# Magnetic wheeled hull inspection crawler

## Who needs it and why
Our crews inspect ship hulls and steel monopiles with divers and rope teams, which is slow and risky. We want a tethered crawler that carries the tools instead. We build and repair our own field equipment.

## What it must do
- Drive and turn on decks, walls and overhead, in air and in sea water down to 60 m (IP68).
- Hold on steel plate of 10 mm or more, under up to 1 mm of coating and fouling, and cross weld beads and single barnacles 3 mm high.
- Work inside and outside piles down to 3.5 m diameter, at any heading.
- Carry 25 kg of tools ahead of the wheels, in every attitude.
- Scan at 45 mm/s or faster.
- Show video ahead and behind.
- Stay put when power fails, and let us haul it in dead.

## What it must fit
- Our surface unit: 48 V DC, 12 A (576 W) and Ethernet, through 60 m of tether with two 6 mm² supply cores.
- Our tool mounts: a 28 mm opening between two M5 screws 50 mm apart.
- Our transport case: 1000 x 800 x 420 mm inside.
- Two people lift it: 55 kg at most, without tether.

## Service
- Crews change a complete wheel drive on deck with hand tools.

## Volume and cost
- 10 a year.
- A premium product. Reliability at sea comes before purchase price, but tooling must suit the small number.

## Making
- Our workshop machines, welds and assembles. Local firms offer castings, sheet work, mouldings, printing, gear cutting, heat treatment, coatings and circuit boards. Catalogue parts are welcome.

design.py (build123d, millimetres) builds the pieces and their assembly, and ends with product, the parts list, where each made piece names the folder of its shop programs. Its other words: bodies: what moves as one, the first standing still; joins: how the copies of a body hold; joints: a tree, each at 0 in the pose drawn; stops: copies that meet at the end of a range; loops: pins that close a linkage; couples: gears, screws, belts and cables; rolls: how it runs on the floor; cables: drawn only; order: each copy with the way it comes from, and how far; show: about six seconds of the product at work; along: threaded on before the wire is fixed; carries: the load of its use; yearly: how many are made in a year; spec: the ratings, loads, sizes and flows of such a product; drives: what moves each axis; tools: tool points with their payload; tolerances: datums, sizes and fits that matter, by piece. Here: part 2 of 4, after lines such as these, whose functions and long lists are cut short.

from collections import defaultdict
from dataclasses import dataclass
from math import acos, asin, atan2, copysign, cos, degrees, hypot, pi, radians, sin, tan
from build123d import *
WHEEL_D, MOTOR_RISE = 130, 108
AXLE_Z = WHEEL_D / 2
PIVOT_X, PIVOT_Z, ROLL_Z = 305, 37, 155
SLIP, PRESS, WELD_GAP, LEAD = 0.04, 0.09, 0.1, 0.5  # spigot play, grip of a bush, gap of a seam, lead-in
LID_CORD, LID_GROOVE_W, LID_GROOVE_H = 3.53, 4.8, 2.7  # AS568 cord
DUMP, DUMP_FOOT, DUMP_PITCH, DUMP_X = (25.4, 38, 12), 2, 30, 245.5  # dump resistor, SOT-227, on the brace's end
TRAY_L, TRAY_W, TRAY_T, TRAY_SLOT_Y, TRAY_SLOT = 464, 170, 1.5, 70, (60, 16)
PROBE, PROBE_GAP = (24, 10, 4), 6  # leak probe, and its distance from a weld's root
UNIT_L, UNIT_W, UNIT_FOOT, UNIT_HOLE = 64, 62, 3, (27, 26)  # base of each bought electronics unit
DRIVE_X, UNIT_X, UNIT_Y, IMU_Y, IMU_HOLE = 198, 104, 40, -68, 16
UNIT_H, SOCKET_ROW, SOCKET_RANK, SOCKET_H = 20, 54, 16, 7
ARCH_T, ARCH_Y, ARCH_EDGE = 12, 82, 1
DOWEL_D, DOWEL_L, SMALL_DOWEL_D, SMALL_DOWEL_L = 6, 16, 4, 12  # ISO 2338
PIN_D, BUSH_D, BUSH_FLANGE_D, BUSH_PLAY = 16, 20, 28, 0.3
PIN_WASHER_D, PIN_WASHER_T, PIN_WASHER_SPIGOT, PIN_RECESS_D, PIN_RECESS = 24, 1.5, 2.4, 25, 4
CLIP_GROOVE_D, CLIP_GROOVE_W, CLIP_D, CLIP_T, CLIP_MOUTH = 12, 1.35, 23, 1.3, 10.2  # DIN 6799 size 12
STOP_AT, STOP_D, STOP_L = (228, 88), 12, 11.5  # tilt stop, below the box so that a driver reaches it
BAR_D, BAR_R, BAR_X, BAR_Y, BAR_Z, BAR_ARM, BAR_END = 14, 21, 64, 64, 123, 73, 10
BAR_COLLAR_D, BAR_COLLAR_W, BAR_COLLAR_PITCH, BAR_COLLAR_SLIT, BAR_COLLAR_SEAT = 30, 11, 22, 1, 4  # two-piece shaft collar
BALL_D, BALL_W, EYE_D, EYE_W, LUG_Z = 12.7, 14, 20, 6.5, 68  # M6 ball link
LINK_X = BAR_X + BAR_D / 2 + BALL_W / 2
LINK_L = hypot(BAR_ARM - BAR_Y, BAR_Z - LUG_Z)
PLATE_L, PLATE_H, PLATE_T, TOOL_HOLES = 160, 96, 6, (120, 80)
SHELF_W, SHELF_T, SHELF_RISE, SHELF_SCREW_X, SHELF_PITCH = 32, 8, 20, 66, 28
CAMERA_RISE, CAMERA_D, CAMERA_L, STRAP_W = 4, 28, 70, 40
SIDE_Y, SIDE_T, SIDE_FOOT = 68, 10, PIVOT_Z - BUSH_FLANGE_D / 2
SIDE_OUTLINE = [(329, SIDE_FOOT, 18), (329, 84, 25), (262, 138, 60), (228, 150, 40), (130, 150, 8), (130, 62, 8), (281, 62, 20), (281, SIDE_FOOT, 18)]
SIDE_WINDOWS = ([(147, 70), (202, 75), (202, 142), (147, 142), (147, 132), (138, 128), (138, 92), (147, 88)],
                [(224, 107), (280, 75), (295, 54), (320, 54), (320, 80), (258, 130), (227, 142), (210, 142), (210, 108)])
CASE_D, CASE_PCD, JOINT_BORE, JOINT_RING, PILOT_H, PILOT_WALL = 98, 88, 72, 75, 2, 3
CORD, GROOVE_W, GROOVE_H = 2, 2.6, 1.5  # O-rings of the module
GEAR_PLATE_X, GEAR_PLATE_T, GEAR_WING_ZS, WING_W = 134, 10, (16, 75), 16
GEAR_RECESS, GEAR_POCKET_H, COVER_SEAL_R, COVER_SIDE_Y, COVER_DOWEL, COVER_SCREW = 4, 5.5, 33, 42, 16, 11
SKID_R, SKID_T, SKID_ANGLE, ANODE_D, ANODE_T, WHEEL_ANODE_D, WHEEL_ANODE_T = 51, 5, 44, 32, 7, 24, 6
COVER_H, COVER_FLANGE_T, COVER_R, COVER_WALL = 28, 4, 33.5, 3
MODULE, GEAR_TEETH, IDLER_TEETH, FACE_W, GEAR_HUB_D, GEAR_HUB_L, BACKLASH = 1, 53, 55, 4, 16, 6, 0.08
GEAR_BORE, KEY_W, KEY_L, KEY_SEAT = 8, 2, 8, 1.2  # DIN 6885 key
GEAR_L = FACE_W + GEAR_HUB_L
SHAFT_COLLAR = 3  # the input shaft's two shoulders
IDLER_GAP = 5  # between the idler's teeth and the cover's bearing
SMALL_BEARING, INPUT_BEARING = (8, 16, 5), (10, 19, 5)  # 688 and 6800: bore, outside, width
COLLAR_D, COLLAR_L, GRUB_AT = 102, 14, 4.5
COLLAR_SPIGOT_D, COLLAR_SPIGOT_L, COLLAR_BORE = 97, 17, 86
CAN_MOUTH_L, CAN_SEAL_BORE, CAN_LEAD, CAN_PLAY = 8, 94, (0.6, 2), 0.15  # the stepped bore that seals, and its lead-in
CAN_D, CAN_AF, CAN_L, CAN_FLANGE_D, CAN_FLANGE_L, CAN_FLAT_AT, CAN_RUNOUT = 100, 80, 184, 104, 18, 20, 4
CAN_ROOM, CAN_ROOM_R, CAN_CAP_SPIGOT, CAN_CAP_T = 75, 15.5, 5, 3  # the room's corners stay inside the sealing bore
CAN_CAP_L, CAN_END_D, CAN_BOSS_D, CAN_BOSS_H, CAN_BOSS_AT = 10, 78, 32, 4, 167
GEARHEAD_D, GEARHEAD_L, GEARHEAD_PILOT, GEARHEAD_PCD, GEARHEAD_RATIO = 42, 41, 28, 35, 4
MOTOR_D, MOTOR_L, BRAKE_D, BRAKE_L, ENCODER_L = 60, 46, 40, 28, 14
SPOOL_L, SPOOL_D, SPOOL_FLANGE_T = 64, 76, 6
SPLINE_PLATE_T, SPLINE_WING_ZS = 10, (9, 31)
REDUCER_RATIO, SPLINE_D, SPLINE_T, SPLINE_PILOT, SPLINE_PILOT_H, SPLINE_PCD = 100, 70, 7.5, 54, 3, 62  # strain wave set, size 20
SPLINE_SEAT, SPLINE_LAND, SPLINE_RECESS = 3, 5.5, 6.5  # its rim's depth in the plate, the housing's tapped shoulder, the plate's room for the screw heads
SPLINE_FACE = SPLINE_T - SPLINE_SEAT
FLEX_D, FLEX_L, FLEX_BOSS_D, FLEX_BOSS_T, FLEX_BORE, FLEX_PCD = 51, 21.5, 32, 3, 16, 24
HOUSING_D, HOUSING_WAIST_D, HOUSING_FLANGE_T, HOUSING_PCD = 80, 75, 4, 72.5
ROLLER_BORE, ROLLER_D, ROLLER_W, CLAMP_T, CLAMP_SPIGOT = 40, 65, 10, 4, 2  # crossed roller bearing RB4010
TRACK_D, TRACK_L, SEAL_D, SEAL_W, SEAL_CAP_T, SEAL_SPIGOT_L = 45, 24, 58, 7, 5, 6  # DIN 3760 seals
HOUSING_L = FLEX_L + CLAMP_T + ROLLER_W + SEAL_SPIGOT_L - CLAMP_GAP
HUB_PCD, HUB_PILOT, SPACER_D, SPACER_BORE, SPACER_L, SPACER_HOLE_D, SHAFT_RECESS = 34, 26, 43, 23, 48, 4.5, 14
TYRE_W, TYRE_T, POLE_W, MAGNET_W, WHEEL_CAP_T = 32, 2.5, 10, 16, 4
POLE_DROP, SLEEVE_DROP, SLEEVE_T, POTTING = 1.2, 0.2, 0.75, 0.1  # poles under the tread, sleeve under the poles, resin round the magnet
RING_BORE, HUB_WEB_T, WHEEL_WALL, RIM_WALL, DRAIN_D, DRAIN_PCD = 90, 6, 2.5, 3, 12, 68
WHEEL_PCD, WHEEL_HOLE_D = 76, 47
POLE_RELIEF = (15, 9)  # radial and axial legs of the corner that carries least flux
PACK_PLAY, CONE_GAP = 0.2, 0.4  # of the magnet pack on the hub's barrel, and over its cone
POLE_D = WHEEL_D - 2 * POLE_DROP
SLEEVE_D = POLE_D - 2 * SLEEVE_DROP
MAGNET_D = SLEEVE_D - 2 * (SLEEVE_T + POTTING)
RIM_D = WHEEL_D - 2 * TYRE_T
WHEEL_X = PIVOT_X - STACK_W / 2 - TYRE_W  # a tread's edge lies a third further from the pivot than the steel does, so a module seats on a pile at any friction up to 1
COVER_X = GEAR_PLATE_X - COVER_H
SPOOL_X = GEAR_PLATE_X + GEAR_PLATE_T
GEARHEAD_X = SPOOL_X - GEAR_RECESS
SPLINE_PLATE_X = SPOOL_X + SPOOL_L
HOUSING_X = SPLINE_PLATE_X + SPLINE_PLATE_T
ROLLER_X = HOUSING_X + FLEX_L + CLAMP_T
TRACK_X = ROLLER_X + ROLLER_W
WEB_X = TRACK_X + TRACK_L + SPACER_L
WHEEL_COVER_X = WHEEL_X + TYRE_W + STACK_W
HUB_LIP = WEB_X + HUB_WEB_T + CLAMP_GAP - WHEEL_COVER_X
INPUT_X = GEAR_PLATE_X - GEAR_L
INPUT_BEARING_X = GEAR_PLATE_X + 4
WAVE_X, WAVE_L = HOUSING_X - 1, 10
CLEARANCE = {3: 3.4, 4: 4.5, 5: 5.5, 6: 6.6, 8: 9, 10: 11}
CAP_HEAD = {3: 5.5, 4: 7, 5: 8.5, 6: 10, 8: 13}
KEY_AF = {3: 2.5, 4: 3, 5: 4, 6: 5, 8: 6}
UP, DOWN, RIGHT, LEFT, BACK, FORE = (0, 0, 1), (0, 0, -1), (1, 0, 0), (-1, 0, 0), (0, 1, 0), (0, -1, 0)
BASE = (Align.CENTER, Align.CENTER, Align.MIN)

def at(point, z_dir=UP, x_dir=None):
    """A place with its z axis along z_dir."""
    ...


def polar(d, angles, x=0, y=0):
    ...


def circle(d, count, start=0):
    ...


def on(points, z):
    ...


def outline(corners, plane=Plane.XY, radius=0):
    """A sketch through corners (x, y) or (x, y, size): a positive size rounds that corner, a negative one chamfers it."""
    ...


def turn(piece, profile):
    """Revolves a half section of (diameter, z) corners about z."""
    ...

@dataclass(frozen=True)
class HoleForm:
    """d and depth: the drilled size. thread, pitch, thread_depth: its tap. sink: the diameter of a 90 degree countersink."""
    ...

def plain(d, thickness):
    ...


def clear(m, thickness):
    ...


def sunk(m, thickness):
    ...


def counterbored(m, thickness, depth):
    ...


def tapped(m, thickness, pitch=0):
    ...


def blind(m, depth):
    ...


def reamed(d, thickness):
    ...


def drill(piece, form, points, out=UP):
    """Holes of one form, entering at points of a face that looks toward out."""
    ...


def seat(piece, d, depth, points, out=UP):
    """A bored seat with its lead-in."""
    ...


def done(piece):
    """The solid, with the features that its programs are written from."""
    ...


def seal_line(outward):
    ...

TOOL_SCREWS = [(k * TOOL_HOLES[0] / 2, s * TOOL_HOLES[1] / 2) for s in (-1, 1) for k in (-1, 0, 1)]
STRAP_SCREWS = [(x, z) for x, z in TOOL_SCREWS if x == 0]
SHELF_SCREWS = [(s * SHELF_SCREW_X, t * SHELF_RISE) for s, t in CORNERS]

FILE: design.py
def make_tool_plate():
    """Drawn with the face toward the arch up. It carries the shelves and the front camera."""
    with BuildPart() as plate:
        with BuildSketch():
            RectangleRounded(PLATE_L, PLATE_H, 5)
        extrude(amount=PLATE_T)
        drill(plate, sunk(6, PLATE_T), on(TOOL_SCREWS, 0), DOWN)
        drill(plate, sunk(4, PLATE_T), on(SHELF_SCREWS, PLATE_T))
        drill(plate, clear(8, PLATE_T), on([((k - 1.5) * SHELF_PITCH, SHELF_RISE + 10) for k in range(4)], PLATE_T))
        drill(plate, tapped(24, PLATE_T, 1.5), [(0, CAMERA_RISE, PLATE_T)])  # camera nose M24 x 1.5
    return done(plate)


def make_camera_strap():
    """Holds the rear camera in its arch's window; drawn with the face toward the arch up."""
    with BuildPart() as strap:
        with BuildSketch():
            RectangleRounded(STRAP_W, PLATE_H, 12)
        extrude(amount=PLATE_T)
        drill(strap, sunk(6, PLATE_T), on(STRAP_SCREWS, 0), DOWN)
        drill(strap, tapped(24, PLATE_T, 1.5), [(0, CAMERA_RISE, PLATE_T)])  # camera nose M24 x 1.5
    return done(strap)


def make_tool_shelf():
    with BuildPart() as shelf:
        extrude(outline([(-PLATE_L / 2, 0), (PLATE_L / 2, 0), (PLATE_L / 2, SHELF_W, 5), (-PLATE_L / 2, SHELF_W, 5)]), SHELF_T)
        drill(shelf, tapped(5, SHELF_T), [(k * SHELF_PITCH, SHELF_W - 12, SHELF_T) for k in range(-2, 3)])
        drill(shelf, blind(4, 12), [(s * SHELF_SCREW_X, 0, SHELF_T / 2) for s in (-1, 1)], FORE)
    return done(shelf)


# ================================================================ Wheel module
# Plates that stand across the module are drawn with the wheel's axis at their origin, y up and z outboard.
IDLER_RISE = MODULE * (GEAR_TEETH + IDLER_TEETH) / 2
CASE_ANGLES = (-30, 30, 90, 150, 210)
COLLAR_SCREWS, SPOOL_SCREWS = polar(CASE_PCD, CASE_ANGLES), polar(CASE_PCD, [a + 180 for a in CASE_ANGLES])
CASE_SCREWS = [(x, y + MOTOR_RISE) for x, y in COLLAR_SCREWS] + SPOOL_SCREWS
COVER_SCREWS = [(s * COVER_SIDE_Y, IDLER_RISE - s * COVER_SCREW) for s in (-1, 1)]
SKID_SCREWS, MODULE_ANODE_AT = polar(CASE_PCD, (240, 300)), (COVER_SIDE_Y, IDLER_RISE)
COVER_DOWELS = [(s * COVER_SIDE_Y, IDLER_RISE + s * COVER_DOWEL) for s in (-1, 1)]
GEARHEAD_SCREWS, HOUSING_SCREWS, SEAL_CAP_SCREWS = circle(GEARHEAD_PCD, 4, 45), circle(CASE_PCD, 6, 30), circle(HOUSING_PCD, 6)
SPLINE_SCREWS, FLEX_SCREWS, HUB_SCREWS, WHEEL_SCREWS = circle(SPLINE_PCD, 16), circle(FLEX_PCD, 8), circle(HUB_PCD, 8, 22.5), circle(WHEEL_PCD, 8)
SIDE_SCREWS = ([(GEAR_PLATE_X + GEAR_PLATE_T / 2, AXLE_Z + z) for z in GEAR_WING_ZS]
               + [(SPLINE_PLATE_X + SPLINE_PLATE_T / 2, AXLE_Z + z) for z in SPLINE_WING_ZS])
HOUSING_DOWEL = circle(CASE_PCD, 1)
LUG_PITCH, LUG_W, LUG_FOOT, LUG_T = 42, 16, 6, 10


def obround(r, z):
    with BuildSketch(Plane.XY.offset(z)) as sketch:
        with Locations((0, MOTOR_RISE / 2)):
            SlotCenterToCenter(MOTOR_RISE, 2 * r, rotation=90)
    return sketch.sketch


def annulus(inner, outer, z, ys=(0,)):
    with BuildSketch(Plane.XY.offset(z)) as sketch:
        with Locations(*[(0, y) for y in ys]):
            Circle(outer / 2)
            if inner:
                Circle(inner / 2, mode=Mode.SUBTRACT)
    return sketch.sketch


def joint_groove(z, way, ys=(0,)):
    """The O-ring groove under a tube of the module."""
    extrude(annulus(JOINT_RING + CORD - GROOVE_W, JOINT_RING + CORD + GROOVE_W, z, ys), -way * GROOVE_H, mode=Mode.SUBTRACT)


def joint_face(z, way, ys=(0,)):
    """That groove, and the pilot ring inside it that centres the tube."""
    extrude(annulus(JOINT_BORE - 2 * PILOT_WALL, JOINT_BORE - SLIP, z, ys), way * PILOT_H)
    joint_groove(z, way, ys)


def winged(body, wings):
    """A plate's outline with the wings that the side plates are screwed to."""
    with BuildSketch() as sketch:
        add(body)
        edges = [y for low, high in wings for y in (low - WING_W / 2, high + WING_W / 2)]
        for low, high in wings:
            with Locations((0, (low + high) / 2)):
                Rectangle(2 * SIDE_Y, high - low + WING_W)
        fillet([v for v in sketch.vertices() if abs(v.X) < SIDE_Y - 1 and min(abs(v.Y - y) for y in edges) < 0.01], 7)
    return sketch.sketch


def make_gear_plate():
    top, axes = GEAR_PLATE_T, (0, MOTOR_RISE)
    with BuildPart() as plate:
        extrude(winged(obround(CASE_D / 2, 0), [(z, z) for z in GEAR_WING_ZS]), top)
        joint_face(top, 1, axes)
        extrude(annulus(0, JOINT_BORE - 2 * PILOT_WALL, top, [MOTOR_RISE]), -GEAR_RECESS, mode=Mode.SUBTRACT)
        for inner, y in ((28, 0), (GEARHEAD_D + 4, MOTOR_RISE)):
            extrude(annulus(inner, JOINT_BORE - 2 * PILOT_WALL, top, [y]), -GEAR_RECESS - 2, mode=Mode.SUBTRACT)
        with BuildSketch():  # groove for the cover's O-ring
            add(obround(COVER_SEAL_R + GROOVE_W / 2, 0))
            add(obround(COVER_SEAL_R - GROOVE_W / 2, 0), mode=Mode.SUBTRACT)
        extrude(amount=GROOVE_H, mode=Mode.SUBTRACT)
        with BuildSketch() as pocket:  # lightens the waist round the idler's boss
            add(obround(COVER_SEAL_R - 4, 0))
            add(annulus(0, JOINT_BORE - PILOT_WALL, 0, axes), mode=Mode.SUBTRACT)
            fillet(pocket.vertices().filter_by(lambda v: abs(v.X) > COVER_SEAL_R - 5), 4.2)
            add(annulus(0, SMALL_BEARING[1] + 6, 0, [IDLER_RISE]), mode=Mode.SUBTRACT)
        extrude(amount=GEAR_POCKET_H, mode=Mode.SUBTRACT)
        extrude(annulus(0, INPUT_BEARING[1] - 2.5, 0), top, mode=Mode.SUBTRACT)
        extrude(annulus(0, SMALL_BEARING[1] - 2.5, 0, [IDLER_RISE]), SMALL_BEARING[2] + 1, mode=Mode.SUBTRACT)
        seat(plate, INPUT_BEARING[1], SPOOL_X - INPUT_BEARING_X, [(0, 0, top)])
        seat(plate, GEARHEAD_PILOT, top - GEAR_RECESS, [(0, MOTOR_RISE, top - GEAR_RECESS)])
        seat(plate, SMALL_BEARING[1], SMALL_BEARING[2], [(0, IDLER_RISE, 0)], DOWN)
        drill(plate, clear(4, top), on(CASE_SCREWS, top))
        drill(plate, tapped(4, top), on(COVER_SCREWS + SKID_SCREWS, 0), DOWN)
        drill(plate, tapped(5, top), [(*MODULE_ANODE_AT, top)])
        drill(plate, reamed(SMALL_DOWEL_D, top), on(COVER_DOWELS, 0), DOWN)
        drill(plate, sunk(4, top - GEAR_RECESS), [(x, y + MOTOR_RISE, 0) for x, y in GEARHEAD_SCREWS], DOWN)
        for s in (-1, 1):
            drill(plate, blind(5, 12), [(s * SIDE_Y, z, top / 2) for z in GEAR_WING_ZS], (s, 0, 0))
    return done(plate)


def make_gear_cover():
    boss_h = COVER_H - GEAR_L - IDLER_GAP
    pads = [(s * LUG_PITCH / 2, LUG_Z - AXLE_Z) for s in (-1, 1)]
    with BuildPart() as cover:
        extrude(obround(COVER_R, 0), COVER_H)
        extrude(obround(CASE_D / 2, COVER_H), -COVER_FLANGE_T)
        extrude(obround(COVER_R - COVER_WALL, boss_h), COVER_H, mode=Mode.SUBTRACT)
        with BuildSketch(Plane.XY.offset(COVER_WALL)) as floor:  # round the bosses for the idler's bearing and the lug's screws
            add(obround(COVER_R - COVER_WALL, 0))
            with Locations((0, IDLER_RISE)):
                Circle(11, mode=Mode.SUBTRACT)
            with Locations(*[(x + copysign(10, x), y) for x, y in pads]):
                SlotCenterToCenter(20, 10, mode=Mode.SUBTRACT)
            fillet([v for v in floor.vertices() if abs(v.X) > LUG_PITCH / 2 + 5 and abs(abs(v.Y - pads[0][1]) - 5) < 0.01], 6.5)
        extrude(amount=boss_h, mode=Mode.SUBTRACT)
        extrude(annulus(0, SMALL_BEARING[1] - 2.5, boss_h, [IDLER_RISE]), -SMALL_BEARING[2] - 1, mode=Mode.SUBTRACT)
        seat(cover, SMALL_BEARING[1], SMALL_BEARING[2], [(0, IDLER_RISE, boss_h)])
        drill(cover, clear(4, COVER_FLANGE_T), on(CASE_SCREWS + COVER_SCREWS + SKID_SCREWS, COVER_H))
        drill(cover, reamed(SMALL_DOWEL_D + 0.02, COVER_FLANGE_T), on(COVER_DOWELS, COVER_H))
        drill(cover, blind(4, 7.5), on(pads, 0), DOWN)
    return done(cover)


def make_skid():
    """A lifted module hangs with its inboard end down. This lands first, 2 mm ahead of the flanges, and turns the module level."""
    with BuildPart() as skid:
        with BuildSketch() as shoe:
            add(annulus(2 * (COVER_R + LEAD), 2 * SKID_R, 0))
            add(outline([(0, 0), *polar(4 * SKID_R, (270 - SKID_ANGLE, 270 + SKID_ANGLE))]), mode=Mode.INTERSECT)
            fillet(shoe.vertices().filter_by(lambda v: abs(v.X) > 1), 4)
        extrude(amount=SKID_T)
        drill(skid, clear(4, SKID_T), on(SKID_SCREWS, SKID_T))
        drill(skid, plain(CAP_HEAD[4] + 1, SKID_T), [(0, -CASE_PCD / 2, SKID_T)])  # clears the head of a case screw
    return done(skid)


def make_link_lug():
    """x runs from the gear cover toward the link, y along the link's bolt."""
    reach, near, half = COVER_X - LINK_X, BALL_W / 2, LUG_PITCH / 2 + 6
    with BuildPart() as lug:
        extrude(outline([(0, -half), (LUG_FOOT, -half), (LUG_FOOT, -4, 4.2), (reach - 13, near, 4.2), (reach + 8, near), (reach + 8, near + LUG_T), (reach - 7, near + LUG_T),
                         (reach - 12, near + 4, 4.2), (LUG_FOOT, near + 4, 4.2), (LUG_FOOT, half), (0, half)]), LUG_W)
        drill(lug, clear(4, LUG_FOOT), [(LUG_FOOT, s * LUG_PITCH / 2, LUG_W / 2) for s in (-1, 1)], RIGHT)
        drill(lug, tapped(6, LUG_T), [(reach, near, LUG_W / 2)], FORE)
    return done(lug)


def teeth(count):
    """A spur gear's outline: 20 degree involute flanks, one tooth on +x."""
    pitch_r = MODULE * count / 2
    base, root, tip = pitch_r * cos(radians(20)), pitch_r - 1.25 * MODULE, pitch_r + MODULE
    involute = lambda r: tan(acos(min(base / r, 1))) - acos(min(base / r, 1))
    half = lambda r: degrees((pi * MODULE / 2 - BACKLASH) / (2 * pitch_r) + involute(pitch_r) - involute(r))
    flanks = [[polar(2 * r, [360 * k / count + s * half(r)])[0] for r in (root, pitch_r, tip)[::-s]] for k in range(count) for s in (-1, 1)]
    edges = [e for flank, following in zip(flanks, flanks[1:] + flanks[:1]) for e in (Edge.make_three_point_arc(*flank), Edge.make_line(flank[2], following[0]))]
    return Face(Wire(edges))


GEAR_HOLES, GEAR_HOLE_D = circle(33, 6, 30), 12  # lightening holes


def make_transfer_gear():
    tip_d = MODULE * (GEAR_TEETH + 2)
    with BuildPart() as gear:
        turn(gear, [(GEAR_BORE, 0, -0.3), (tip_d, 0), (tip_d, FACE_W), (GEAR_HUB_D, FACE_W, 1), (GEAR_HUB_D, GEAR_L, -LEAD), (GEAR_BORE, GEAR_L, -LEAD)])
        extrude(teeth(GEAR_TEETH), GEAR_L, mode=Mode.INTERSECT)
        Box(GEAR_BORE / 2 + 1, KEY_W, GEAR_L, align=(Align.MIN, Align.CENTER, Align.MIN), mode=Mode.SUBTRACT)
        drill(gear, plain(GEAR_HOLE_D, FACE_W), on(GEAR_HOLES, FACE_W))
    return done(gear)


def make_idler_gear():
    tip_d, (d, _, w) = MODULE * (IDLER_TEETH + 2), SMALL_BEARING
    low, high = -IDLER_GAP + 0.1, GEAR_L
    with BuildPart() as gear:
        turn(gear, [(0, low - w), (d, low - w, -LEAD), (d, low), (d + 2, low), (d + 2, 0, 1), (tip_d, 0), (tip_d, FACE_W), (d + 2, FACE_W, 1),
                    (d + 2, high), (d, high), (d, high + w, -LEAD), (0, high + w)])
        extrude(teeth(IDLER_TEETH), high + w, both=True, mode=Mode.INTERSECT)
        drill(gear, plain(GEAR_HOLE_D, FACE_W), on(GEAR_HOLES, FACE_W))
    return done(gear)


def keyseat(z):
    with BuildSketch(Plane(origin=(GEAR_BORE / 2 - KEY_SEAT, 0, z), x_dir=UP, z_dir=RIGHT)) as sketch:
        SlotOverall(KEY_L, KEY_W)
    return sketch.sketch


def make_input_shaft():
    end, d, w = GEAR_BORE - 0.02, INPUT_BEARING[0], INPUT_BEARING[2]
    first, second, wave = INPUT_BEARING_X + w - INPUT_X, SPLINE_PLATE_X - INPUT_X - 0.1, WAVE_X - INPUT_X
    length = wave + WAVE_L - 0.2
    with BuildPart() as shaft:
        turn(shaft, [(0, 0.2), (end, 0.2, -0.3), (end, GEAR_L), (d, GEAR_L, -0.3), (d, first), (d + 2, first), (d + 2, first + SHAFT_COLLAR), (GEAR_BORE, first + SHAFT_COLLAR),
                     (GEAR_BORE, second - SHAFT_COLLAR), (d + 2, second - SHAFT_COLLAR), (d + 2, second), (d, second), (d, wave, -0.3), (end, wave), (end, length, -0.3), (0, length)])
        for z in (GEAR_L / 2, wave + WAVE_L / 2):
            extrude(keyseat(z), KEY_W, mode=Mode.SUBTRACT)
        drill(shaft, blind(3, 8), [(0, 0, length)])
        drill(shaft, blind(3, 8), [(0, 0, 0.2)], DOWN)
    return done(shaft)


COLLAR_SEAL_AT = COLLAR_L + 13
COLLAR_SEAL_D = CAN_SEAL_BORE - 2 * 1.6


def make_can_collar():
    """Its O-ring lies on a step, and passes the can's screw holes with 1.1 to spare. The screws end in two holes, which key the can."""
    d, nose, step, end = COLLAR_SPIGOT_D - CAN_PLAY, CAN_SEAL_BORE - CAN_PLAY, COLLAR_L + CAN_MOUTH_L - 0.3, COLLAR_L + COLLAR_SPIGOT_L
    with BuildPart() as collar:
        turn(collar, [(JOINT_BORE, 0, -LEAD), (COLLAR_D, 0, -1.5), (COLLAR_D, COLLAR_L, -LEAD), (d, COLLAR_L), (d, step, -LEAD), (nose, step),
                      (nose, COLLAR_SEAL_AT - 1.35), (COLLAR_SEAL_D, COLLAR_SEAL_AT - 1.35), (COLLAR_SEAL_D, COLLAR_SEAL_AT + 1.35), (nose, COLLAR_SEAL_AT + 1.35),
                      (nose, end, -1), (COLLAR_BORE, end), (COLLAR_BORE, COLLAR_L), (80, COLLAR_L), (80, 4), (JOINT_BORE, 4)])
        drill(collar, blind(4, 8), on(COLLAR_SCREWS, 0), DOWN)
        for s in (-1, 1):
            drill(collar, HoleForm(4.2, 1.6, through=False), [(s * d / 2, 0, COLLAR_L + GRUB_AT)], (s, 0, 0))
    return done(collar)


def make_motor_can():
    with BuildPart() as can:
        turn(can, [(COLLAR_SPIGOT_D, 0, -1), (CAN_FLANGE_D, 0, -LEAD), (CAN_FLANGE_D, CAN_FLANGE_L, -2), (CAN_D, CAN_FLANGE_L), (CAN_D, CAN_L), (CAN_ROOM - 2, CAN_L),
                   (CAN_ROOM - 2, COLLAR_SPIGOT_L + 0.5), (CAN_SEAL_BORE, COLLAR_SPIGOT_L + 0.5), (CAN_SEAL_BORE, CAN_MOUTH_L + CAN_LEAD[1]),
                   (CAN_SEAL_BORE + 2 * CAN_LEAD[0], CAN_MOUTH_L), (COLLAR_SPIGOT_D, CAN_MOUTH_L)])
        flat = [(CAN_AF / 2, CAN_FLAT_AT, CAN_RUNOUT), (CAN_AF / 2, CAN_L + 1), (CAN_D, CAN_L + 1), (CAN_D, CAN_FLAT_AT)]
        for s, t in circle(2, 4):
            extrude(outline(flat, Plane(origin=(0, 0, 0), x_dir=(s, t, 0), z_dir=(t, -s, 0))), CAN_AF / 2, both=True, mode=Mode.SUBTRACT)
        with BuildSketch(Plane(origin=(0, CAN_AF / 2, CAN_BOSS_AT), z_dir=BACK)):
            Circle(CAN_BOSS_D / 2)
        extrude(amount=CAN_BOSS_H)
        with BuildSketch():
            RectangleRounded(CAN_ROOM, CAN_ROOM, CAN_ROOM_R)
        extrude(amount=CAN_L, mode=Mode.SUBTRACT)
        drill(can, tapped(16, (CAN_AF - CAN_ROOM) / 2 + CAN_BOSS_H, 1.5), [(0, CAN_AF / 2 + CAN_BOSS_H, CAN_BOSS_AT)], BACK)  # M16 x 1.5 gland
        for s in (-1, 1):
            drill(can, tapped(4, 4), [(s * CAN_FLANGE_D / 2, 0, GRUB_AT)], (s, 0, 0))
    return done(can)


def make_can_cap():
    """Welded on, since no boring bar reaches the floor of a can in one piece."""
    with BuildPart() as cap:
        turn(cap, [(CAN_ROOM - 6, -CAN_CAP_SPIGOT), (CAN_ROOM - 2 * WELD_GAP, -CAN_CAP_SPIGOT, -LEAD), (CAN_ROOM - 2 * WELD_GAP, 0), (CAN_D, 0), (CAN_D, 2),
                   (CAN_END_D, CAN_CAP_L), (0, CAN_CAP_L), (0, CAN_CAP_L - CAN_CAP_T), (CAN_ROOM - 6, CAN_CAP_L - CAN_CAP_T)])
        Box(2 * CAN_D, CAN_AF, 4 * CAN_CAP_L, mode=Mode.INTERSECT)
    return done(cap)


def make_input_housing():
    t = SPOOL_FLANGE_T
    with BuildPart() as spool:
        turn(spool, [(JOINT_BORE, 0, -LEAD), (CASE_D, 0, -LEAD), (CASE_D, t), (SPOOL_D, t), (SPOOL_D, SPOOL_L - t), (CASE_D, SPOOL_L - t),
                     (CASE_D, SPOOL_L, -LEAD), (JOINT_BORE, SPOOL_L, -LEAD)])
        drill(spool, tapped(4, t), on(SPOOL_SCREWS, 0), DOWN)
        drill(spool, tapped(4, t), on(HOUSING_SCREWS, SPOOL_L))
    return done(spool)


def make_spline_plate():
    """The circular spline's rim centres it."""
    top = SPLINE_PLATE_T
    with BuildPart() as plate:
        extrude(winged(annulus(0, CASE_D, 0), [SPLINE_WING_ZS]), top)
        joint_groove(top, 1)
        joint_face(0, -1)
        extrude(annulus(28, SPLINE_D - 1, top), -SPLINE_RECESS, mode=Mode.SUBTRACT)
        extrude(annulus(0, INPUT_BEARING[1] - 2.5, 0), top, mode=Mode.SUBTRACT)
        seat(plate, SPLINE_D, SPLINE_SEAT + 0.5, [(0, 0, top)])
        seat(plate, INPUT_BEARING[1], INPUT_BEARING[2], [(0, 0, 0)], DOWN)
        drill(plate, clear(4, top), on(HOUSING_SCREWS, top))
        drill(plate, reamed(SMALL_DOWEL_D, top), on(HOUSING_DOWEL, top))
        for s in (-1, 1):
            drill(plate, blind(5, 12), [(s * SIDE_Y, z, top / 2) for z in SPLINE_WING_ZS], (s, 0, 0))
    return done(plate)


def make_reducer_housing():
    """It carries the output bearing and the circular spline, so that both splines are meshed, in view, before the wave generator enters. A dowel takes its torque."""
    shoulder, land, throat = ROLLER_X - HOUSING_X, SPLINE_FACE + SPLINE_LAND, SPLINE_PILOT + 0.5
    with BuildPart() as housing:
        turn(housing, [(SPLINE_D, 0, -LEAD), (CASE_D, 0, -LEAD), (CASE_D, HOUSING_FLANGE_T, -LEAD), (HOUSING_WAIST_D, HOUSING_FLANGE_T), (HOUSING_WAIST_D, shoulder + 2),
                       (HOUSING_D, shoulder + 2), (HOUSING_D, HOUSING_L, -LEAD), (ROLLER_D, HOUSING_L, -1), (ROLLER_D, shoulder),
                       (ROLLER_D - 6, shoulder), (ROLLER_D - 6, shoulder - 3), (SPLINE_D, shoulder - 3), (SPLINE_D, land), (throat, land), (throat, SPLINE_FACE, -LEAD), (SPLINE_D, SPLINE_FACE)])
        drill(housing, clear(4, HOUSING_FLANGE_T), on(HOUSING_SCREWS, 0), DOWN)
        drill(housing, reamed(SMALL_DOWEL_D + 0.02, HOUSING_FLANGE_T), on(HOUSING_DOWEL, 0), DOWN)
        drill(housing, tapped(3, SPLINE_LAND), on(SPLINE_SCREWS, SPLINE_FACE), DOWN)
        drill(housing, blind(3, 8.5), on(SEAL_CAP_SCREWS, HOUSING_L))
    return done(housing)


SEAL_CAP_RING_AT, SEAL_CAP_RING_D = 3, ROLLER_D - 2 * 1.15


def make_seal_cap():
    """Its spigot clamps the output bearing's split outer ring. With that ring 0.1 under size and spigot and seat each 0.05 off, its flange still stands 0.3 clear."""
    d, face, end = ROLLER_D - SLIP, SEAL_SPIGOT_L, SEAL_SPIGOT_L + 2 * SEAL_W
    with BuildPart() as cap:
        turn(cap, [(ROLLER_D - 7, 0), (d, 0, -LEAD), (d, SEAL_CAP_RING_AT - 1), (SEAL_CAP_RING_D, SEAL_CAP_RING_AT - 1), (SEAL_CAP_RING_D, SEAL_CAP_RING_AT + 1),
                   (d, SEAL_CAP_RING_AT + 1), (d, face), (HOUSING_D, face), (HOUSING_D, face + SEAL_CAP_T, -LEAD), (SEAL_D + 6, face + SEAL_CAP_T), (SEAL_D + 6, end, -LEAD),
                   (SEAL_D, end, -LEAD), (SEAL_D, face), (TRACK_D + 3, face), (TRACK_D + 3, 2), (ROLLER_D - 7, 2)])
        drill(cap, clear(3, SEAL_CAP_T), on(SEAL_CAP_SCREWS, face + SEAL_CAP_T))
    return done(cap)


def make_clamp_ring():
    """It centres the flexspline in the output bearing, and clamps that bearing's inner ring."""
    pilot, spigot, end = FLEX_BORE - 0.02, ROLLER_BORE - 0.02, CLAMP_T + CLAMP_SPIGOT
    with BuildPart() as ring:
        turn(ring, [(0, LEAD - FLEX_BOSS_T), (pilot, LEAD - FLEX_BOSS_T, -0.3), (pilot, 0), (TRACK_D + 1, 0, -LEAD), (TRACK_D + 1, CLAMP_T), (spigot, CLAMP_T), (spigot, end, -0.3), (0, end)])
        drill(ring, clear(5, end), on(FLEX_SCREWS, end))
    return done(ring)


def make_output_shaft():
    """Its seat's length is ground to suit the bearing, 0.02 short. The seals run on hard chrome. 6 mm of steel part the wet holes from the dry ones."""
    end = ROLLER_W + TRACK_L
    with BuildPart() as shaft:
        turn(shaft, [(0, CLAMP_SPIGOT), (ROLLER_BORE, CLAMP_SPIGOT, -LEAD), (ROLLER_BORE, ROLLER_W), (TRACK_D, ROLLER_W), (TRACK_D, end, -1), (HUB_PILOT, end, -LEAD),
                     (HUB_PILOT, end - SHAFT_RECESS), (0, end - SHAFT_RECESS)])
        drill(shaft, blind(5, 8.5), on(FLEX_SCREWS, CLAMP_SPIGOT), DOWN)
        drill(shaft, blind(5, 12.5), on(HUB_SCREWS, end))
        drill(shaft, blind(6, 7.5), [(0, 0, end - SHAFT_RECESS)])
    return done(shaft)


def make_hub_spacer():
    d = HUB_PILOT - SLIP
    with BuildPart() as spacer:
        turn(spacer, [(SPACER_BORE, -3), (d, -3, -LEAD), (d, 0), (SPACER_D, 0, -LEAD), (SPACER_D, SPACER_L, -LEAD), (d, SPACER_L), (d, SPACER_L + 2.5, -LEAD), (SPACER_BORE, SPACER_L + 2.5)])
        drill(spacer, clear(5, SPACER_L), on(HUB_SCREWS, SPACER_L))
        drill(spacer, plain(SPACER_HOLE_D, SPACER_L), on(circle(HUB_PCD, len(HUB_SCREWS)), SPACER_L))  # lightening holes
    return done(spacer)


def make_wheel_hub():
    """Aluminium, so that it does not short the magnet. A cone under the inner pole leads the cover's clamping force into the barrel."""
    d, web, bore, rim_bore = RING_BORE - PACK_PLAY, WEB_X - WHEEL_X, RING_BORE - 2 * WHEEL_WALL, RIM_D - 2 * RIM_WALL
    foot, top = RING_BORE + 2 * (POLE_RELIEF[0] - CONE_GAP), TYRE_W + POLE_RELIEF[1] - CONE_GAP
    with BuildPart() as hub:
        turn(hub, [(rim_bore, 0, -LEAD), (RIM_D, 0, -LEAD), (RIM_D, TYRE_W), (foot, TYRE_W), (d, top), (d, web + HUB_WEB_T, -1), (0, web + HUB_WEB_T), (0, web + 3), (HUB_PILOT, web + 3),
                   (HUB_PILOT, web, -LEAD), (bore, web), (bore, top - 2), (rim_bore, TYRE_W - 4)])
        drill(hub, clear(5, HUB_WEB_T), on(HUB_SCREWS, web + HUB_WEB_T))
        drill(hub, tapped(5, HUB_WEB_T), on(WHEEL_SCREWS, web + HUB_WEB_T))
        drill(hub, plain(DRAIN_D, HUB_WEB_T), on(circle(DRAIN_PCD, 8, 22.5), web + HUB_WEB_T))  # drains
        drill(hub, clear(6, HUB_WEB_T - 3), [(0, 0, web + HUB_WEB_T)])
    return done(hub)


def make_pole_ring():
    """Its face at z = 0 lies on the magnet. The zinc-plated land of its other face is clamped on bare metal of hub or cover, and so reaches the wheel's anode."""
    with BuildPart() as pole:
        turn(pole, [(RING_BORE, 0, -LEAD), (POLE_D, 0, -LEAD), (POLE_D, POLE_W, -LEAD), (RING_BORE + 2 * POLE_RELIEF[0], POLE_W), (RING_BORE, POLE_W - POLE_RELIEF[1])])
    return done(pole)


def make_magnet_sleeve():
    """Non-magnetic, and potted over the magnet, it keeps grit and sea water from it."""
    with BuildPart() as sleeve:
        turn(sleeve, [(SLEEVE_D - 2 * SLEEVE_T, 0), (SLEEVE_D, 0), (SLEEVE_D, MAGNET_W), (SLEEVE_D - 2 * SLEEVE_T, MAGNET_W)])
    return done(sleeve)


def make_tyre():
    """Thin and hard (80 Shore A): the magnet's pull flattens it by 0.2, which leaves the poles 1.0 off flat steel and 0.6 off the tightest pile. It is renewed at 0.5 of wear."""
    with BuildPart() as tyre:
        turn(tyre, [(RIM_D, 0), (WHEEL_D, 0, 1), (WHEEL_D, TYRE_W, 1), (RIM_D, TYRE_W)])
    return done(tyre)

def make_wheel_cover():
    top = TYRE_W + WHEEL_CAP_T
    with BuildPart() as cover:
        turn(cover, [(RING_BORE, 0, -LEAD), (RIM_D, 0, -LEAD), (RIM_D, TYRE_W), (WHEEL_D - 3, TYRE_W), (WHEEL_D - 3, top, 3), (WHEEL_HOLE_D, top, -1),
                     (WHEEL_HOLE_D, HUB_LIP), (RING_BORE, HUB_LIP)])
        with BuildSketch() as pockets:  # between the spokes that the screws pass through
            Circle(RIM_D / 2 - WHEEL_WALL)
            Circle(WHEEL_HOLE_D / 2 + 2, mode=Mode.SUBTRACT)
            with PolarLocations(WHEEL_PCD / 2, len(WHEEL_SCREWS)):
                Rectangle(RIM_D - WHEEL_PCD, WHEEL_WALL, mode=Mode.SUBTRACT)
                Circle(6, mode=Mode.SUBTRACT)
            fillet(pockets.vertices(), 4.2)
        extrude(amount=top - WHEEL_WALL, mode=Mode.SUBTRACT)
        drill(cover, counterbored(5, top - HUB_LIP, 5.5), on(WHEEL_SCREWS, top))
    return done(cover)


def side_plate(out):
    """out: the face, UP or DOWN, that looks toward the arch. It is faced to thickness, which sets the end play of its pivot."""
    outer, inner = (SIDE_T, 0) if out == UP else (0, SIDE_T)
    with BuildPart() as plate:
        extrude(outline(SIDE_OUTLINE), SIDE_T)
        chamfer(plate.edges().filter_by_position(Axis.Z, outer, outer), ARCH_EDGE)
        for window in SIDE_WINDOWS:
            extrude(outline(window, radius=4.5), SIDE_T, mode=Mode.SUBTRACT)
        with BuildSketch(Plane.XY.offset(inner)):  # recess for washer and clip, open below
            SlotCenterPoint((PIVOT_X, SIDE_FOOT), (PIVOT_X, PIVOT_Z), PIN_RECESS_D)
        extrude(amount=PIN_RECESS, dir=out, mode=Mode.SUBTRACT)
        drill(plate, reamed(BUSH_D, SIDE_T - PIN_RECESS), [(PIVOT_X, PIVOT_Z, outer)], out)
        drill(plate, sunk(5, SIDE_T), on(SIDE_SCREWS, outer), out)
        drill(plate, tapped(5, SIDE_T), [(*STOP_AT, outer)], out)
    return done(plate)


def make_left_side_plate():
    return side_plate(UP)


def make_right_side_plate():
    return side_plate(DOWN)


# ================================================================ Bought parts
def hexagon(across_flats, z0, z1, mode=Mode.ADD):
    with BuildSketch(Plane.XY.offset(z0)) as sketch:
        RegularPolygon(across_flats / 2, 6, major_radius=False)
    extrude(sketch.sketch, z1 - z0, mode=mode)


def rod(d, z0, z1, mode=Mode.ADD, points=((0, 0),)):
    with Locations(*on(points, z0)):
        Cylinder(d / 2, z1 - z0, align=BASE, mode=mode)


def cap_screw(m, length):
    with BuildPart() as screw:
        turn(screw, [(0, -length), (m, -length, -0.1 * m), (m, 0), (CAP_HEAD[m], 0), (CAP_HEAD[m], m, -0.1 * m), (0, m)])
        hexagon(KEY_AF[m], 0.45 * m, m, Mode.SUBTRACT)
    return screw.part


def sunk_screw(m, length):
    with BuildPart() as screw:
        turn(screw, [(0, -length), (m, -length, -0.1 * m), (m, -0.62 * m), (2.24 * m, 0), (0, 0)])
        hexagon(KEY_AF[m - 1], -0.44 * m, 0, Mode.SUBTRACT)
    return screw.part


def set_screw(m, length):
    with BuildPart() as screw:
        turn(screw, [(0, -length), (m, -length, -0.12 * m), (m, 0), (0, 0)])
        hexagon(m / 2, -0.58 * m, 0, Mode.SUBTRACT)
    return screw.part


def nut(m, across_flats, height, insert=0):
    with BuildPart() as body:
        turn(body, [(m, 0), (1.16 * across_flats, 0, -0.07 * across_flats), (1.16 * across_flats, height, -0.07 * across_flats), (m, height)])
        hexagon(across_flats, 0, height, Mode.INTERSECT)
        if insert:
            turn(body, [(m, height), (0.94 * across_flats, height), (0.8 * across_flats, height + insert), (m, height + insert)])
    return body.part


def ring(bore, d, width, bore_edge=0, edge=0):
    with BuildPart() as body:
        turn(body, [(bore, 0, -bore_edge), (d, 0, -edge), (d, width, -edge), (bore, width, -bore_edge)])
    return body.part


def o_ring(bore, cord):
    with BuildPart() as body:
        Torus((bore + cord) / 2, cord / 2)
    return body.part


def cord_ring(shape, cord):
    """An O-ring laid along the outline of a sketch."""
    path = shape.face().outer_wire()
    with BuildPart() as body:
        with BuildSketch(Plane(origin=path @ 0, z_dir=path % 0)):
            Circle(cord / 2)
        sweep(path=path)
    return body.part


def make_lid_seal():
    """Stretched by 2 %, it clings to the groove's inner wall."""
    return cord_ring(seal_line((LID_CORD - LID_GROOVE_W) / 2 + 0.02), LID_CORD)


def make_pivot_clip():
    with BuildPart() as clip:
        turn(clip, [(CLIP_GROOVE_D, 0), (CLIP_D, 0), (CLIP_D, CLIP_T), (CLIP_GROOVE_D, CLIP_T)])
        Box(CLIP_D, CLIP_MOUTH, CLIP_T, align=(Align.MIN, Align.CENTER, Align.MIN), mode=Mode.SUBTRACT)
    return clip.part


BAR_COLLAR_SCREWS = [(0, s * BAR_COLLAR_PITCH / 2) for s in (-1, 1)]


def bar_collar(cap):
    """Half of a two-piece shaft collar, along x, with its slit at z = 0."""
    with BuildPart() as half:
        with Locations(at((0, 0, 0), RIGHT)):
            Cylinder(BAR_COLLAR_D / 2, BAR_COLLAR_W)
            Cylinder(BAR_D / 2, BAR_COLLAR_W, mode=Mode.SUBTRACT)
        split(bisect_by=Plane.XY.offset(BAR_COLLAR_SLIT / 2))
        rod(CLEARANCE[4] if cap else 4, 0, BAR_COLLAR_D, Mode.SUBTRACT, BAR_COLLAR_SCREWS)
        if cap:
            rod(CAP_HEAD[4] + 0.5, BAR_COLLAR_SEAT, BAR_COLLAR_D, Mode.SUBTRACT, BAR_COLLAR_SCREWS)
    return half.part


def make_key():
    with BuildPart() as key:
        with BuildSketch():
            SlotOverall(KEY_L, KEY_W)
        extrude(amount=KEY_W)
    return key.part


def make_shaft_seal():
    with BuildPart() as seal:
        turn(seal, [(TRACK_D + 4, 0), (SEAL_D, 0, -LEAD), (SEAL_D, SEAL_W), (SEAL_D - 3, SEAL_W), (SEAL_D - 3, 1.5), (TRACK_D + 5, 1.5), (TRACK_D + 4, SEAL_W - 1),
                    (TRACK_D + 1, SEAL_W - 1), (TRACK_D, SEAL_W - 2), (TRACK_D, SEAL_W - 3), (TRACK_D + 2, 1.5)])
    return seal.part


GLAND_L, GLAND_THREAD, LINE_CABLE_D = 36, 10, 8


def make_line_gland():
    with BuildPart() as gland:
        turn(gland, [(9, -GLAND_THREAD), (16, -GLAND_THREAD, -1), (16, 0), (28, 0, -1.5), (28, 8, -1.5), (20, 8), (20, 11), (24, 11, -1), (24, 24, -1), (19, 24), (19, 27),
                     (31, 27, -2), (31, GLAND_L, -2), (14, GLAND_L), (14, GLAND_L - 6), (9, GLAND_L - 6)])
        with BuildSketch():
            Circle(17)
            RegularPolygon(12, 6, major_radius=False, mode=Mode.SUBTRACT)
        extrude(amount=8, mode=Mode.SUBTRACT)
        with BuildSketch(Plane.XY.offset(27)):
            Circle(17)
            RegularPolygon(13, 6, major_radius=False, mode=Mode.SUBTRACT)
        extrude(amount=GLAND_L - 27, mode=Mode.SUBTRACT)
    return gland.part


def dome_gland(m, across_flats, length, thread, bore, plugged=False):
    corners, neck = 1.13 * across_flats, 0.16 * length
    with BuildPart() as gland:
        turn(gland, [(bore, -thread), (m, -thread, -1), (m, 0), (corners, 0, -1), (corners, neck, -1), (m + 2, neck), (m + 2, 2 * neck), (corners, 2 * neck, -1),
                     (corners, 0.65 * length, -1), (across_flats - 0.5, 0.65 * length), (across_flats - 0.5, length, 0.08 * length), (bore, length)])
        hexagon(across_flats, -thread, length, Mode.INTERSECT)
        if plugged:
            rod(bore, 0, length - 14)
    return gland.part


def face_groove(m):
    """The groove under a bulkhead fitting's head, for an O-ring 3 mm over its thread."""
    return [(m, 0), (m + 2.8, 0), (m + 2.8, GROOVE_H), (m + 2.8 + 2 * GROOVE_W, GROOVE_H), (m + 2.8 + 2 * GROOVE_W, 0)]


def make_tether_connector():
    """Two power contacts in the middle; round them two Ethernet pairs and their screen, the stop loop's pair, the brake release's pair and a spare."""
    with BuildPart() as connector:
        turn(connector, [(0, -16), (20, -16, -1), *face_groove(20), (35, 0), (35, 8), (24, 8), (24, 32, -1), (18, 32), (18, 14), (0, 14)])
        hexagon(32, -16, 32, Mode.INTERSECT)
        rod(3, 14, 26, points=circle(6, 2))
        rod(1.2, 14, 24, points=circle(14, 10, 18))
    return connector.part


def port_plug(length):
    with BuildPart() as plug:
        turn(plug, [(0, -14), (10, -14, -1), *face_groove(10), (24, 0), (24, length, -1), (3, length), (3, length - 3), (0, length - 3)])
        hexagon(22, -14, length, Mode.INTERSECT)
    return plug.part


def make_eye_bolt():
    """The ring turns on its screw into the line of pull; they are drawn as one."""
    with BuildPart() as eye:
        turn(eye, [(0, -25), (10, -25, -1), (10, 0), (28, 0), (28, 9, -2), (16, 9), (16, 15, -1), (0, 15)])
        with Locations(at((0, 0, 24), RIGHT)):
            Torus(17, 4.5)
        hexagon(6, 10, 15, Mode.SUBTRACT)
    return eye.part


def make_dump_resistor():
    holes = [(0, s * DUMP_PITCH / 2) for s in (-1, 1)]
    with BuildPart() as resistor:
        Box(*DUMP, align=BASE)
        with Locations(*[(0, s * DUMP[1] / 2, DUMP_FOOT) for s in (-1, 1)]):
            Box(9, 17, DUMP[2], align=BASE, mode=Mode.SUBTRACT)
        rod(4.3, 0, DUMP_FOOT, Mode.SUBTRACT, holes)
    return resistor.part


def make_camera():
    with BuildPart() as camera:
        turn(camera, [(0, -CAMERA_L), (12, -CAMERA_L), (12, 12 - CAMERA_L), (CAMERA_D, 12 - CAMERA_L, -2), (CAMERA_D, 0),
                      (24, 0), (24, PLATE_T + 1, -1), (16, PLATE_T + 1), (16, PLATE_T - 1), (0, PLATE_T - 1)])
    return camera.part


def electronics(sockets, rows, fins=0):
    """A bought unit on its screwed foot, with rows of keyed sockets on top."""
    with BuildPart() as unit:
        Box(UNIT_L, UNIT_W, UNIT_FOOT, align=BASE)
        Box(UNIT_L - 4, UNIT_W - 20, UNIT_H, align=BASE)
        rod(CLEARANCE[3], 0, UNIT_FOOT, Mode.SUBTRACT, [(s * UNIT_HOLE[0], s * UNIT_HOLE[1]) for s in (-1, 1)])
        with Locations((0, 0, UNIT_H)):
            with GridLocations(SOCKET_ROW / sockets, SOCKET_RANK, sockets, rows):
                Box(SOCKET_ROW / sockets - 2, 12, SOCKET_H, align=BASE)
                Box(SOCKET_ROW / sockets - 4, 9, SOCKET_H, align=BASE, mode=Mode.SUBTRACT)
            if fins:
                with GridLocations(6, 28, fins, 2):
                    Box(2, 12, 8, align=BASE)
    return unit.part


def make_inertial_sensor():
    with BuildPart() as sensor:
        Box(2 * IMU_HOLE + 8, 18, UNIT_FOOT, align=BASE)
        Box(2 * IMU_HOLE - 10, 18, 12, align=BASE)
        rod(CLEARANCE[3], 0, UNIT_FOOT, Mode.SUBTRACT, [(s * IMU_HOLE, 0) for s in (-1, 1)])
    return sensor.part


def make_leak_probe():
    with BuildPart() as probe:
        Box(*PROBE, align=BASE)
    return probe.part


def make_clinch_nut():
    with BuildPart() as body:
        turn(body, [(3, -0.9), (4.2, -0.9), (4.2, 0), (6.3, 0), (6.3, 1.5), (3, 1.5)])
    return body.part


def make_grommet():
    with BuildPart() as grommet:
        for more, z, height, mode in ((0, 0, TRAY_T, Mode.ADD), (3, -1, 1, Mode.ADD), (3, TRAY_T, 1, Mode.ADD), (-4, -1, TRAY_T + 2, Mode.SUBTRACT)):
            with BuildSketch(Plane.XY.offset(z)):
                SlotOverall(TRAY_SLOT[0] + more, TRAY_SLOT[1] + more)
            extrude(amount=height, mode=mode)
    return grommet.part


def make_magnet_ring():
    return ring(RING_BORE, MAGNET_D, MAGNET_W, LEAD, LEAD)


def make_link():
    """Two rod ends screwed together, their eyes a quarter turn apart."""
    with BuildPart() as link:
        rod(6, 0, LINK_L)
        hexagon(10, LINK_L / 2 - 2, LINK_L / 2 + 14)
        hexagon(10, LINK_L / 2 - 6, LINK_L / 2 - 2.5)
        for z, axis in ((0, BACK), (LINK_L, RIGHT)):
            with Locations(at((0, 0, z), axis)):
                Cylinder(EYE_D / 2, EYE_W)
                Sphere(BALL_D / 2 + 0.05, mode=Mode.SUBTRACT)
    return link.part


def make_link_ball():
    with BuildPart() as ball:
        Sphere(BALL_D / 2)
        Cylinder(4.2, BALL_W)
        Cylinder(3.02, BALL_W, mode=Mode.SUBTRACT)
    return ball.part


# The gearmotor, from its mounting face at z = 0 to its tail
MOTOR_AT, BRAKE_AT, ENCODER_AT = GEARHEAD_L, GEARHEAD_L + MOTOR_L, GEARHEAD_L + MOTOR_L + BRAKE_L
GEARMOTOR_L, GEAR_SEAT = ENCODER_AT + ENCODER_L, GEAR_PLATE_X - GEARHEAD_X


def make_gearhead():
    with BuildPart() as case:
        turn(case, [(10.1, -2), (GEARHEAD_PILOT - SLIP, -2, -0.3), (GEARHEAD_PILOT - SLIP, 0), (GEARHEAD_D, 0, -LEAD),
                    (GEARHEAD_D, MOTOR_AT), (36, MOTOR_AT), (36, 14), (10.1, 14)])
        rod(4, 0, 9, Mode.SUBTRACT, GEARHEAD_SCREWS)
    return case.part


def make_gearhead_output():
    end = GEAR_SEAT - GEAR_L + 0.2
    with BuildPart() as shaft:
        turn(shaft, [(3, end), (GEAR_BORE - 0.02, end, -0.3), (GEAR_BORE - 0.02, GEAR_SEAT), (10, GEAR_SEAT), (10, 14.1), (35, 14.1), (35, MOTOR_AT - 3), (8, MOTOR_AT - 3),
                     (8, MOTOR_AT - 14), (0, MOTOR_AT - 14), (0, end + 10), (3, end + 10)])
        extrude(keyseat(GEAR_SEAT - GEAR_L / 2), KEY_W, mode=Mode.SUBTRACT)
    return shaft.part


def make_motor_stator():
    with BuildPart() as stator:
        turn(stator, [(6.1, MOTOR_AT), (MOTOR_D, MOTOR_AT, -LEAD), (MOTOR_D, BRAKE_AT, -LEAD), (6.1, BRAKE_AT),
                      (6.1, BRAKE_AT - 7), (35, BRAKE_AT - 7), (35, MOTOR_AT + 7), (6.1, MOTOR_AT + 7)])
    return stator.part


def make_motor_rotor():
    with BuildPart() as rotor:
        rod(6, MOTOR_AT - 13, ENCODER_AT + 8)
        rod(34, MOTOR_AT + 7.1, BRAKE_AT - 7.1)
    return rotor.part


def make_brake():
    with BuildPart() as brake:
        turn(brake, [(32, BRAKE_AT), (BRAKE_D, BRAKE_AT, -LEAD), (BRAKE_D, ENCODER_AT, -LEAD), (7, ENCODER_AT), (7, BRAKE_AT + 9), (32, BRAKE_AT + 9)])
    return brake.part


def make_brake_disc():
    with BuildPart() as disc:
        turn(disc, [(6, BRAKE_AT + 1), (13, BRAKE_AT + 1), (13, BRAKE_AT + 6), (30, BRAKE_AT + 6), (30, BRAKE_AT + 8.8), (6, BRAKE_AT + 8.8)])
    return disc.part


def make_encoder():
    with BuildPart() as encoder:
        turn(encoder, [(20, ENCODER_AT), (BRAKE_D - 4, ENCODER_AT), (BRAKE_D - 4, GEARMOTOR_L, -1), (16, GEARMOTOR_L), (16, GEARMOTOR_L + 6), (13, GEARMOTOR_L + 6), (13, GEARMOTOR_L),
                       (0, GEARMOTOR_L), (0, ENCODER_AT + 9), (20, ENCODER_AT + 9)])
    return encoder.part


def make_encoder_magnet():
    with BuildPart() as magnet:
        turn(magnet, [(6, ENCODER_AT + 2), (16, ENCODER_AT + 2), (16, ENCODER_AT + 8), (6, ENCODER_AT + 8)])
    return magnet.part


# The strain wave set, from the spline plate's outer face at z = 0
def make_circular_spline():
    with BuildPart() as spline:
        turn(spline, [(FLEX_D + 0.2, -SPLINE_SEAT), (SPLINE_D - SLIP, -SPLINE_SEAT, -0.3), (SPLINE_D - SLIP, SPLINE_FACE, -0.3), (SPLINE_PILOT - SLIP, SPLINE_FACE),
                      (SPLINE_PILOT - SLIP, SPLINE_FACE + SPLINE_PILOT_H, -0.3), (FLEX_D + 0.2, SPLINE_FACE + SPLINE_PILOT_H)])
        rod(CLEARANCE[3], -SPLINE_SEAT, SPLINE_FACE, Mode.SUBTRACT, SPLINE_SCREWS)
    return spline.part


def make_flexspline():
    with BuildPart() as cup:
        turn(cup, [(FLEX_D - 1.4, -2), (FLEX_D, -2), (FLEX_D, FLEX_L - 2, -LEAD), (FLEX_BOSS_D, FLEX_L - 2), (FLEX_BOSS_D, FLEX_L),
                   (FLEX_BORE, FLEX_L), (FLEX_BORE, FLEX_L - FLEX_BOSS_T), (FLEX_D - 1.4, FLEX_L - FLEX_BOSS_T)])
        rod(CLEARANCE[5], 0, FLEX_L, Mode.SUBTRACT, FLEX_SCREWS)
    return cup.part


def make_wave_generator():
    start = WAVE_X - HOUSING_X
    with BuildPart() as wave:
        turn(wave, [(GEAR_BORE, start), (FLEX_D - 1.6, start), (FLEX_D - 1.6, start + 7, -LEAD), (18, start + 7), (18, start + WAVE_L), (GEAR_BORE, start + WAVE_L)])
        Box(GEAR_BORE / 2 + 1, KEY_W, 4 * WAVE_L, align=(Align.MIN, Align.CENTER, Align.CENTER), mode=Mode.SUBTRACT)
    return wave.part


# ================================================================ Fitting
places, bodies, joins = defaultdict(list), defaultdict(list), []


class Bench:
    """A group that is built aside: where its copies lie, on which body, and the steps that put them there."""

    def __init__(self, name, body, frame=Location()):
        self.name, self.body, self.frame, self.steps = name, body, frame, []

    def aside(self, name, body=None):
        return Bench(f"{self.name} {name}", body or self.body, self.frame)

    def point(self, point):
        return [round(v, 4) for v in (self.frame * Pos(point)).position]

    def way(self, way):
        return [round(v, 6) for v in (self.frame * Pos(way)).position - self.frame.position]

    def lay(self, piece, spot, body=None):
        places[piece].append(self.frame * spot)
        bodies[body or self.body].append(copy := f"{piece}-{len(places[piece])}")
        return copy

    def step(self, copies, way=None, travel=40):
        """way: where the copies come from, or a list of moves from their place outward."""
        if self.steps:
            self.steps.append({"put": copies, **({"path": [self.way(move) for move in way]} if isinstance(way, list) else {"from": self.way(way), "travel": travel})})
        else:
            self.steps.append({"put": copies})
        return copies[0] if len(copies) == 1 else copies

    def put(self, piece, spot, way=None, travel=40, body=None):
        return self.step([self.lay(piece, spot, body)], way, travel)

    def fasten(self, piece, points, out, travel=30, body=None):
        return self.step([self.lay(piece, at(p, out), body) for p in points], out, travel)

    def bring(self, group, way=None, travel=60):
        self.steps.append({"group": group.name, "steps": group.steps})
        self.step(["@" + group.name], way, travel)


def join(kind, copy, *others):
    joins.extend([copy, other, kind] for other in others)


def along(x, z=AXLE_Z, way=RIGHT):
    """A place on one of a module's shafts."""
    return at((x, 0, z), way)


def across(x, points, z=AXLE_Z):
    return [(x, u, z + v) for u, v in points]


joints, couples, drives, loops, stops, wheels, cables = [], [], [], [], [], [], []


def cable(d, colour, *through):
    cables.append({"d": d, "finish": colour + " rubber",
                   "through": [[body, [round(v, 2) for v in point], [round(v, 3) for v in Vector(way).normalized()]] for body, point, way in through]})


def build_wheel(module, turning):
    """Pole, magnet and pole, potted as one pack, lie between two tyres. The cover clamps the pack on the hub, and a worn pack slides off."""
    wheel, pack, cover = (module.aside(name, turning) for name in ("wheel", "magnet pack", "wheel cover"))
    hub = wheel.put("Wheel hub", along(WHEEL_X))
    join("glue", hub, tyre := wheel.put("Tyre", along(WHEEL_X), LEFT))  # bonded tread
    magnet_x = WHEEL_X + TYRE_W + POLE_W
    join("glue", pack.put("Magnet ring", along(magnet_x)), pack.put("Magnet sleeve", along(magnet_x), RIGHT, 60),
         pack.put("Pole ring", along(magnet_x, way=LEFT), LEFT, 60), pack.put("Pole ring", along(magnet_x + MAGNET_W), RIGHT, 60))
    wheel.bring(pack, RIGHT)
    join("glue", cover.put("Wheel cover", along(WHEEL_COVER_X)), outer := cover.put("Tyre", along(WHEEL_COVER_X), LEFT))
    wheel.bring(cover, RIGHT)
    wheel.fasten("Wheel cover screw", across(WHEEL_COVER_X + TYRE_W + WHEEL_CAP_T - 5.5, WHEEL_SCREWS), RIGHT, 40)  # at 1.5 N m they clamp the pack with 12 kN
    return wheel, [tyre, outer]


def build_output(module, turning):
    """Reducer housing with output bearing, shaft and seals. The circular spline goes over the flexspline while that is still round."""
    output, cap = module.aside("output"), module.aside("seal cap")
    output.put("Reducer housing", along(HOUSING_X))
    output.step([output.lay("Output bearing outer ring", along(ROLLER_X)), output.lay("Output bearing inner ring", along(ROLLER_X), turning)], RIGHT)
    output.put("Output shaft", along(ROLLER_X), RIGHT, body=turning)
    holder = cap.put("Seal cap", along(TRACK_X))
    join("press", holder, *[cap.put("Shaft seal", along(TRACK_X + SEAL_SPIGOT_L + k * SEAL_W), RIGHT) for k in (0, 1)])  # sold 0.3 oversize
    cap.put("Seal cap O-ring", along(TRACK_X + SEAL_CAP_RING_AT), LEFT)
    output.bring(cap, RIGHT)
    output.fasten("Seal cap screw", across(TRACK_X + SEAL_SPIGOT_L + SEAL_CAP_T, SEAL_CAP_SCREWS), RIGHT)
    output.put("Clamp ring", along(ROLLER_X - CLAMP_T), LEFT, body=turning)
    flexspline = output.put("Flexspline", along(HOUSING_X), LEFT, body=turning)
    output.fasten("Flexspline screw", across(HOUSING_X + FLEX_L - FLEX_BOSS_T, FLEX_SCREWS), LEFT, 40, turning)
    output.put("Circular spline", along(HOUSING_X), LEFT)
    output.fasten("Spline screw", across(HOUSING_X - SPLINE_SEAT, SPLINE_SCREWS), LEFT)  # at 1.2 N m they grip with 150 N m
    return output, flexspline
